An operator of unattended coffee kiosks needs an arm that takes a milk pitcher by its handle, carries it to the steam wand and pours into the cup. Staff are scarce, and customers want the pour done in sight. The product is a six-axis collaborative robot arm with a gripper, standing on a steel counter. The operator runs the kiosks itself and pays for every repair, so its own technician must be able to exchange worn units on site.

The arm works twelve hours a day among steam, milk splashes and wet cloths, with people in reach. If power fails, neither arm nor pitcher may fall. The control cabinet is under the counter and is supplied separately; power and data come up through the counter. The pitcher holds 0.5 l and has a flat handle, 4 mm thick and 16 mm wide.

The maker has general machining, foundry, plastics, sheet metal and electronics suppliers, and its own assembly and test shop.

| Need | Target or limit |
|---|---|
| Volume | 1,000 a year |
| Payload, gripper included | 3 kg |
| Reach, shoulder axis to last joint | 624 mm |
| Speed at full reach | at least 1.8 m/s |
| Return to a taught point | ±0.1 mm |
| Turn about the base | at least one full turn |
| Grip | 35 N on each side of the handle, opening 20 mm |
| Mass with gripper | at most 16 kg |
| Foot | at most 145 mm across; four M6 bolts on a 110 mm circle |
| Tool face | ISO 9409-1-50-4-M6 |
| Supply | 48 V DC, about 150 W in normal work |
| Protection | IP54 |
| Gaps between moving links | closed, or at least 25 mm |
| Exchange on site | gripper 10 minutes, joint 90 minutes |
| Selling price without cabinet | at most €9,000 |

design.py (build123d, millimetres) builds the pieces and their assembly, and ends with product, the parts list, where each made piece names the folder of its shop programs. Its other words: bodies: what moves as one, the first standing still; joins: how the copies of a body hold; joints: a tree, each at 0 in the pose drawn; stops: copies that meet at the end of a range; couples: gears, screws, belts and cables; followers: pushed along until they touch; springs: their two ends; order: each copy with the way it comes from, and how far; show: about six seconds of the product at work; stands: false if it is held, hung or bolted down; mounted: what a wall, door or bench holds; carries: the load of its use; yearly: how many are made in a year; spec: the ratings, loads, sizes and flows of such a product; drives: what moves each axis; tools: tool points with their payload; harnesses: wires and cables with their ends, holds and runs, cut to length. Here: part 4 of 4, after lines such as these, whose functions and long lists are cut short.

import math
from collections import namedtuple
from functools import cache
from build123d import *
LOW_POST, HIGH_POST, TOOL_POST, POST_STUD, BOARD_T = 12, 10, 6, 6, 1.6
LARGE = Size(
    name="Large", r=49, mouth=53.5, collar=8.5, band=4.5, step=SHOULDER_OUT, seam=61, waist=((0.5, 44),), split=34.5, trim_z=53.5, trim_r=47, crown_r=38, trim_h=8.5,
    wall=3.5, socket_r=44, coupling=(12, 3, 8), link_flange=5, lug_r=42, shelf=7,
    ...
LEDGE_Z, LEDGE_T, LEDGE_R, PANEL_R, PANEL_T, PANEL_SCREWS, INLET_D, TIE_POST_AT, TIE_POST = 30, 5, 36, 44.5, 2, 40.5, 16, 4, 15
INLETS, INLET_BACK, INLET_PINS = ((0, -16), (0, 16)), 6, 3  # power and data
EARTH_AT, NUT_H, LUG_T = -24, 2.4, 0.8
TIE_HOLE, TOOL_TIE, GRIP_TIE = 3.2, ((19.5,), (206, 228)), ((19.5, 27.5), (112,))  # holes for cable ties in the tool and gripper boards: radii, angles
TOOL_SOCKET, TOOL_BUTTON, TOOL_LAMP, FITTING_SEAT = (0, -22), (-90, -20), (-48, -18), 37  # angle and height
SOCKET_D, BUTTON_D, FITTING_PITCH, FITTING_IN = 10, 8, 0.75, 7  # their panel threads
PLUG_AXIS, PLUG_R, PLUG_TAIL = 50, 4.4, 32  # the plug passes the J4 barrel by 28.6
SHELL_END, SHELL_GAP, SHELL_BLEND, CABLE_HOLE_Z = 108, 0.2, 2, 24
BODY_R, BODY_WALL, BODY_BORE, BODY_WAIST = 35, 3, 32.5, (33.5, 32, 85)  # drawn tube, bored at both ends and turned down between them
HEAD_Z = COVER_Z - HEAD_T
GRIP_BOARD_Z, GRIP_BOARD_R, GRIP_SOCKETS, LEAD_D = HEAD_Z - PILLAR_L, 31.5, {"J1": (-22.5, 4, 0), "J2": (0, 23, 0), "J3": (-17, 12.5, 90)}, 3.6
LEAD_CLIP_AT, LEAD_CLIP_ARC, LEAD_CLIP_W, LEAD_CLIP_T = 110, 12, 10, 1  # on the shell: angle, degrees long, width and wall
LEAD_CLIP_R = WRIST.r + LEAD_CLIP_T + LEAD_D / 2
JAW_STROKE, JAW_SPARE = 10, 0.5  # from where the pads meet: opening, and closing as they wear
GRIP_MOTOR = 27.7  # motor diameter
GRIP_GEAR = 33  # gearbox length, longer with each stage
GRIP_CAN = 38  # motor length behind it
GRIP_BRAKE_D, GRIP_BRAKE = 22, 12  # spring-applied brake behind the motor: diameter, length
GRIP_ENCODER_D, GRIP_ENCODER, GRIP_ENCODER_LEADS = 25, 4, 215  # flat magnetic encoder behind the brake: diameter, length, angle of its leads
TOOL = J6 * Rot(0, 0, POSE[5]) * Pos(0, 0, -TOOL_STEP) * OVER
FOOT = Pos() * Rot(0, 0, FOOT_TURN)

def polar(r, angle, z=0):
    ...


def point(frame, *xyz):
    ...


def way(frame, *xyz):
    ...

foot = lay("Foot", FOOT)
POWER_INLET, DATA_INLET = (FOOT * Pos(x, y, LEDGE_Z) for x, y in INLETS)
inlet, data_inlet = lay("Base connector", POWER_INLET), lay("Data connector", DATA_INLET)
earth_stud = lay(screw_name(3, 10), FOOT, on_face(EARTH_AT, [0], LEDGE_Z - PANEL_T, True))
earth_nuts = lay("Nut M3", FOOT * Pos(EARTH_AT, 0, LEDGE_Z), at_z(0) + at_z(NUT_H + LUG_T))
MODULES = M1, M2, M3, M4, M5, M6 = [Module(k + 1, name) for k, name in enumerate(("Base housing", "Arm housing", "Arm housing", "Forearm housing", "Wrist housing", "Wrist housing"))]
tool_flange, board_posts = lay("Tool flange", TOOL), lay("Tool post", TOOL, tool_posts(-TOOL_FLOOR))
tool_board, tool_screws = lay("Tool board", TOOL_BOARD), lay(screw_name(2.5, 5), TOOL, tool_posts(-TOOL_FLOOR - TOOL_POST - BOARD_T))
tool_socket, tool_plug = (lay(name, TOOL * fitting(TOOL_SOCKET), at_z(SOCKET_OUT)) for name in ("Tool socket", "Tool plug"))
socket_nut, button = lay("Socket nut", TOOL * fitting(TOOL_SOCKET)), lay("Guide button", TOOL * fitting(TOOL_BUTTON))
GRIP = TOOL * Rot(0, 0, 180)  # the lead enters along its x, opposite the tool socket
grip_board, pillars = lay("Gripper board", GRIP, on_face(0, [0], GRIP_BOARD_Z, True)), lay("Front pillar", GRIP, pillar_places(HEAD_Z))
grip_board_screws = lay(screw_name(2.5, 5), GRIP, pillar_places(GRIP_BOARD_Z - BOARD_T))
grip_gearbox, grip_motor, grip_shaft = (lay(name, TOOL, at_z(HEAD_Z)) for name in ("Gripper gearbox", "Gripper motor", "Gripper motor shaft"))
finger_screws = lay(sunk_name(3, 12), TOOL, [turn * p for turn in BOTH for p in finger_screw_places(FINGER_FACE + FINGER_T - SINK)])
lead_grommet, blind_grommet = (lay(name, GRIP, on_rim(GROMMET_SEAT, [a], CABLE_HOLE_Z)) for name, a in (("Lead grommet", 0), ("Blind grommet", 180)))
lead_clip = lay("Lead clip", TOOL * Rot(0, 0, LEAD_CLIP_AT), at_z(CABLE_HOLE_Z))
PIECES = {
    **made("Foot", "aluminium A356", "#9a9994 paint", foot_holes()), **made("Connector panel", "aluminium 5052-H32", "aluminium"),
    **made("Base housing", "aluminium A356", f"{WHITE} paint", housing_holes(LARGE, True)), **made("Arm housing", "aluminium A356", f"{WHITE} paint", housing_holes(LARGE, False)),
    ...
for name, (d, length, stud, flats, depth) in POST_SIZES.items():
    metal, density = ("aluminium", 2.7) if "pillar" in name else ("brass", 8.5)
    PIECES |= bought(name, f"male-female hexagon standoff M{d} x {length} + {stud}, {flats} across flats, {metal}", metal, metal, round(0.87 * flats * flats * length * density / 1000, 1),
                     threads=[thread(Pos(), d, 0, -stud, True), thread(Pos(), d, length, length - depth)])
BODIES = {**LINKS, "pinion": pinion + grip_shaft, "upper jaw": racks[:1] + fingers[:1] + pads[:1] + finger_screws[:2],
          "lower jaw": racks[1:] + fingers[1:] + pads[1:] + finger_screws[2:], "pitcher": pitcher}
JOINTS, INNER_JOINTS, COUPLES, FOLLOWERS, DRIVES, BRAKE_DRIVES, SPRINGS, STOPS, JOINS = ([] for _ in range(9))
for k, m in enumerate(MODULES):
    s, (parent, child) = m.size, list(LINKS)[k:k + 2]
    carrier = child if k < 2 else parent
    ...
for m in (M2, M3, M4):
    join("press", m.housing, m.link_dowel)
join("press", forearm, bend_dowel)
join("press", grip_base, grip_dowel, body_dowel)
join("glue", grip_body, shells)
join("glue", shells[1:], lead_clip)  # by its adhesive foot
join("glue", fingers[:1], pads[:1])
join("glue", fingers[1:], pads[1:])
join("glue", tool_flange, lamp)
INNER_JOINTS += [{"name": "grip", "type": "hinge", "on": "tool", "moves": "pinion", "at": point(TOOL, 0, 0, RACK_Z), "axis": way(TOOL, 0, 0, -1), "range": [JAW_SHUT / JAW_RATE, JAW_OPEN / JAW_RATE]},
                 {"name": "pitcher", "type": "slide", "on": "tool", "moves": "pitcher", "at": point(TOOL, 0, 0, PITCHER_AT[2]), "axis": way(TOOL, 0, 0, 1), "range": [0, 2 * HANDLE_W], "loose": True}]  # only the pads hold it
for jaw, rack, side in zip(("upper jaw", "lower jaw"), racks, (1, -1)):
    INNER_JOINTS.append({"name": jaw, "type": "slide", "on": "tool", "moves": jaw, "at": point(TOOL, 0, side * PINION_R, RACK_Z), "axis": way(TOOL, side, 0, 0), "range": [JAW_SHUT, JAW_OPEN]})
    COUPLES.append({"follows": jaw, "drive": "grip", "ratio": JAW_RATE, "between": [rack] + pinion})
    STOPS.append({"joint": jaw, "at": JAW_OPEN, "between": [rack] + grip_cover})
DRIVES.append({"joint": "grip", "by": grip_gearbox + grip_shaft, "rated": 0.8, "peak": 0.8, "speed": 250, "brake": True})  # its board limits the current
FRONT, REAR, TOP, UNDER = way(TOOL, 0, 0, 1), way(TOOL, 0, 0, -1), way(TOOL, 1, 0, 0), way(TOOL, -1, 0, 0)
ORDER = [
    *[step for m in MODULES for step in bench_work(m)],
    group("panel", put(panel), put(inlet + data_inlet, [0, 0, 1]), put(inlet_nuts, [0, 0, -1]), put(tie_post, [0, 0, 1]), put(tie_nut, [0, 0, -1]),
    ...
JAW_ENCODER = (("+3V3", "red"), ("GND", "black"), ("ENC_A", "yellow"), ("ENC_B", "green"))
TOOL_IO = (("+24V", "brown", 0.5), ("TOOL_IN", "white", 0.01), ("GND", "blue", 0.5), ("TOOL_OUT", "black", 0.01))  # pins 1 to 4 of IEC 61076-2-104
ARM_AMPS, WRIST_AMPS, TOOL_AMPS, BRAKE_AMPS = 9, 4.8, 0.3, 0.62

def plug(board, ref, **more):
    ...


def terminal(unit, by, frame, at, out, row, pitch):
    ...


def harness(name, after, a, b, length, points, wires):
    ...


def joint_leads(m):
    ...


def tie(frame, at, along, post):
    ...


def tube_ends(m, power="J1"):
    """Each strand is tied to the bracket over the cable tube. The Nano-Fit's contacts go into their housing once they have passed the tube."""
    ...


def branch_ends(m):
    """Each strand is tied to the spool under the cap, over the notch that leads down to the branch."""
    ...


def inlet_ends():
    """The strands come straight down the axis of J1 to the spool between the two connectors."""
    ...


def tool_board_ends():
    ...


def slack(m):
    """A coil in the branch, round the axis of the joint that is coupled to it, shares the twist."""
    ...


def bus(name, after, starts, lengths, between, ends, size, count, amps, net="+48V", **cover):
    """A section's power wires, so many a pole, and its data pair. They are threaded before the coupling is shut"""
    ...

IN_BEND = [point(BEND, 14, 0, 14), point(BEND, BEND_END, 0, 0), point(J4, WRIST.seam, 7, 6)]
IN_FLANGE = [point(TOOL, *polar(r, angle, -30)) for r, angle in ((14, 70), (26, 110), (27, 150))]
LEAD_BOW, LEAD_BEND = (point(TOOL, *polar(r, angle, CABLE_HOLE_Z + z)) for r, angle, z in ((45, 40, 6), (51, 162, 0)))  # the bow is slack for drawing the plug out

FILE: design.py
SOCKET_Z, FITTING_BACK, MOTOR_END = TOOL_SOCKET[1], FITTING_SEAT - FITTING_IN, HEAD_Z - GRIP_GEAR - GRIP_CAN
HARNESSES = [
    *[lead for m in MODULES for lead in joint_leads(m)],
    harness("Earth", earth_nuts[:1], terminal(inlet, "solder", POWER_INLET, (-INLET_PINS, 0, INLET_BACK), (0, 0, 1), (0, 1, 0), 2.5),
            {"on": earth_stud[0], "by": "ring M3", "at": point(FOOT, EARTH_AT, 0, LEDGE_Z + NUT_H), "out": way(FOOT, 0, -1, 0), "row": [0, 0, 1]},
            48, [point(FOOT, -16, -24, LEDGE_Z + 18)], [("PE", "1 mm2 silicone green-yellow", 0)]),
    *bus("base", M1.band, tube_ends(M1), (139, 136), [], inlet_ends(), "AWG22", 2, ARM_AMPS),
    *bus("shoulder", M2.band, tube_ends(M2), (295, 300), slack(M1), branch_ends(M1), "AWG24", 3, ARM_AMPS),
    *bus("upper arm", M3.link_ring, branch_ends(M2), (249, 245), [point(m.frame, LARGE.seam, 7, 4) for m in (M2, M3)], branch_ends(M3), "AWG24", 3, ARM_AMPS, cover="ties"),
    *bus("forearm", M3.band, tube_ends(M3, "J8"), (415, 420), IN_BEND, branch_ends(M4), "AWG24", 2, WRIST_AMPS, "+48V_OUT>+48V"),
    *bus("wrist 1", M4.band, tube_ends(M4), (235, 238), slack(M5), branch_ends(M5), "AWG26", 3, WRIST_AMPS),
    *bus("wrist 2", M5.band, tube_ends(M5), (235, 238), slack(M6), branch_ends(M6), "AWG26", 3, WRIST_AMPS),
    *bus("tool", M6.band, tube_ends(M6, "J8"), (176, 184), IN_FLANGE, tool_board_ends(), "AWG28", 1, TOOL_AMPS, "+48V_OUT>+48V"),
    harness("Tool socket", tool_screws, plug(tool_board, "J2"), terminal(tool_socket, "solder", TOOL, (FITTING_BACK, 0, SOCKET_Z), (-1, 0, 0), (0, 1, 0), 1.5), 26,
            [point(TOOL, 19, 4, -33)], [(net, f"AWG28 PTFE {colour}", amps) for net, colour, amps in TOOL_IO]),
    harness("Guide button", tool_screws, plug(tool_board, "J3"), terminal(button, "solder", TOOL, (0, -FITTING_BACK, TOOL_BUTTON[1]), (0, 1, 0), (1, 0, 0), 3), 33,
            [point(TOOL, 6, -18, -33), point(TOOL, 1, -25, -25)], [("GUIDE", "AWG28 PTFE white", 0.01), ("GND", "AWG28 PTFE black", 0.01)]),
    harness("Gripper motor", grip_board_screws, plug(grip_board, "J2"), terminal(grip_motor, "lead", GRIP, (0, -GRIP_MOTOR / 2, MOTOR_END + 5), (0, -1, 0), (1, 0, 0), 1.2), 20,
            [], [(net, f"AWG26 PTFE {colour}", amps) for net, colour, amps in (("SHUT", "red", 0.35), ("OPEN", "black", 0.35), ("+24V", "brown", 0.09), ("BRAKE", "blue", 0.09))]),
    harness("Gripper encoder", grip_board_screws, plug(grip_board, "J3"),
            terminal(grip_motor, "lead", GRIP * Rot(0, 0, GRIP_ENCODER_LEADS), ((GRIP_BRAKE_D + GRIP_ENCODER_D) / 4, 0, MOTOR_END - GRIP_BRAKE), (0, 0, 1), (0, 1, 0), 1), 32,
            [point(GRIP, *polar(16, GRIP_ENCODER_LEADS + 15, MOTOR_END))], [(net, f"AWG28 PTFE {colour}", 0.01) for net, colour in JAW_ENCODER]),
    {"name": "Gripper lead", "after": finger_screws[-1],  # threaded, plugged and tied on the bench, through the body's open end
     "ends": {"a": {"on": tool_socket[0], "drawn": tool_plug[0], "by": "M8 4", "at": point(TOOL, PLUG_AXIS, 0, SOCKET_Z + PLUG_TAIL), "out": FRONT, "after": tool_plug[0]},
              "b": plug(grip_board, "J1", fitted_in_place=True)},
     "holds": {"clip": {"by": lead_clip[0], "at": point(TOOL, *polar(LEAD_CLIP_R, LEAD_CLIP_AT, CABLE_HOLE_Z)), "along": way(TOOL, *polar(1, LEAD_CLIP_AT + 90))},
               "grommet": {"by": lead_grommet[0], "at": point(GRIP, BODY_R + 0.5, 0, CABLE_HOLE_Z), "along": TOP},
               "tie": tie(GRIP * Rot(0, 0, *GRIP_TIE[1]), (sum(GRIP_TIE[0]) / 2, 0, GRIP_BOARD_Z - BOARD_T - LEAD_D / 2 - 0.8), (0, 1, 0.1), grip_board[0])},
     "runs": [["a", 98, LEAD_BOW, "clip", 70, LEAD_BEND, "grommet", 58, point(GRIP, *polar(24, 50, CABLE_HOLE_Z + 9)), "tie", 27, "b"]],
     "cables": [{"kind": "4x0.14 cable", "d": LEAD_D, "from": "a", "to": "b", "cores": [[net, str(pin), str(pin), colour, amps] for pin, (net, colour, amps) in enumerate(TOOL_IO, 1)]}]},
]

product = {
    "name": "Six-axis collaborative arm, 3 kg, with gripper",
    "yearly": 1000,
    "pieces": PIECES,
    "bodies": BODIES,
    "joins": JOINS,
    "joints": JOINTS + INNER_JOINTS,
    "couples": COUPLES,
    "followers": FOLLOWERS,
    "stops": STOPS,
    "springs": SPRINGS,
    "drives": DRIVES + BRAKE_DRIVES,
    "tools": [{"on": tool_flange[0], "at": point(TOOL, 0, 0, 0), "payload_kg": 3}],
    "carries": [{"on": tool_flange, "newtons": 30}],
    "harnesses": HARNESSES,
    "order": ORDER,
    "show": [
        {"move": {"J6": -80}, "seconds": 1},
        {"move": {"J1": -75, "J2": 45, "J3": -25, "J4": 20, "J5": 35}, "seconds": 2},
        {"move": {"J1": 0, "J2": 0, "J3": 0, "J4": 0, "J5": 0}, "seconds": 2},
        {"move": {"J6": 12}, "seconds": 1.5},
    ],
    "stands": False,
    "mounted": foot,
    "spec": {"grams": 14000,
             "volts": 48, "watts": 150, "ip": 54, "mates": [[tool_flange[0], "PCD 50"], [foot[0], "PCD 110"]],
             "work": [{"drive": "grip", "by": "motor", "out": "upper jaw", "travel": JAW_STROKE, "newtons": 35, "rated": 800}],
             "loads": [{"joint": m.name, "newton_metres": m.size.peak} for m in MODULES]},
}
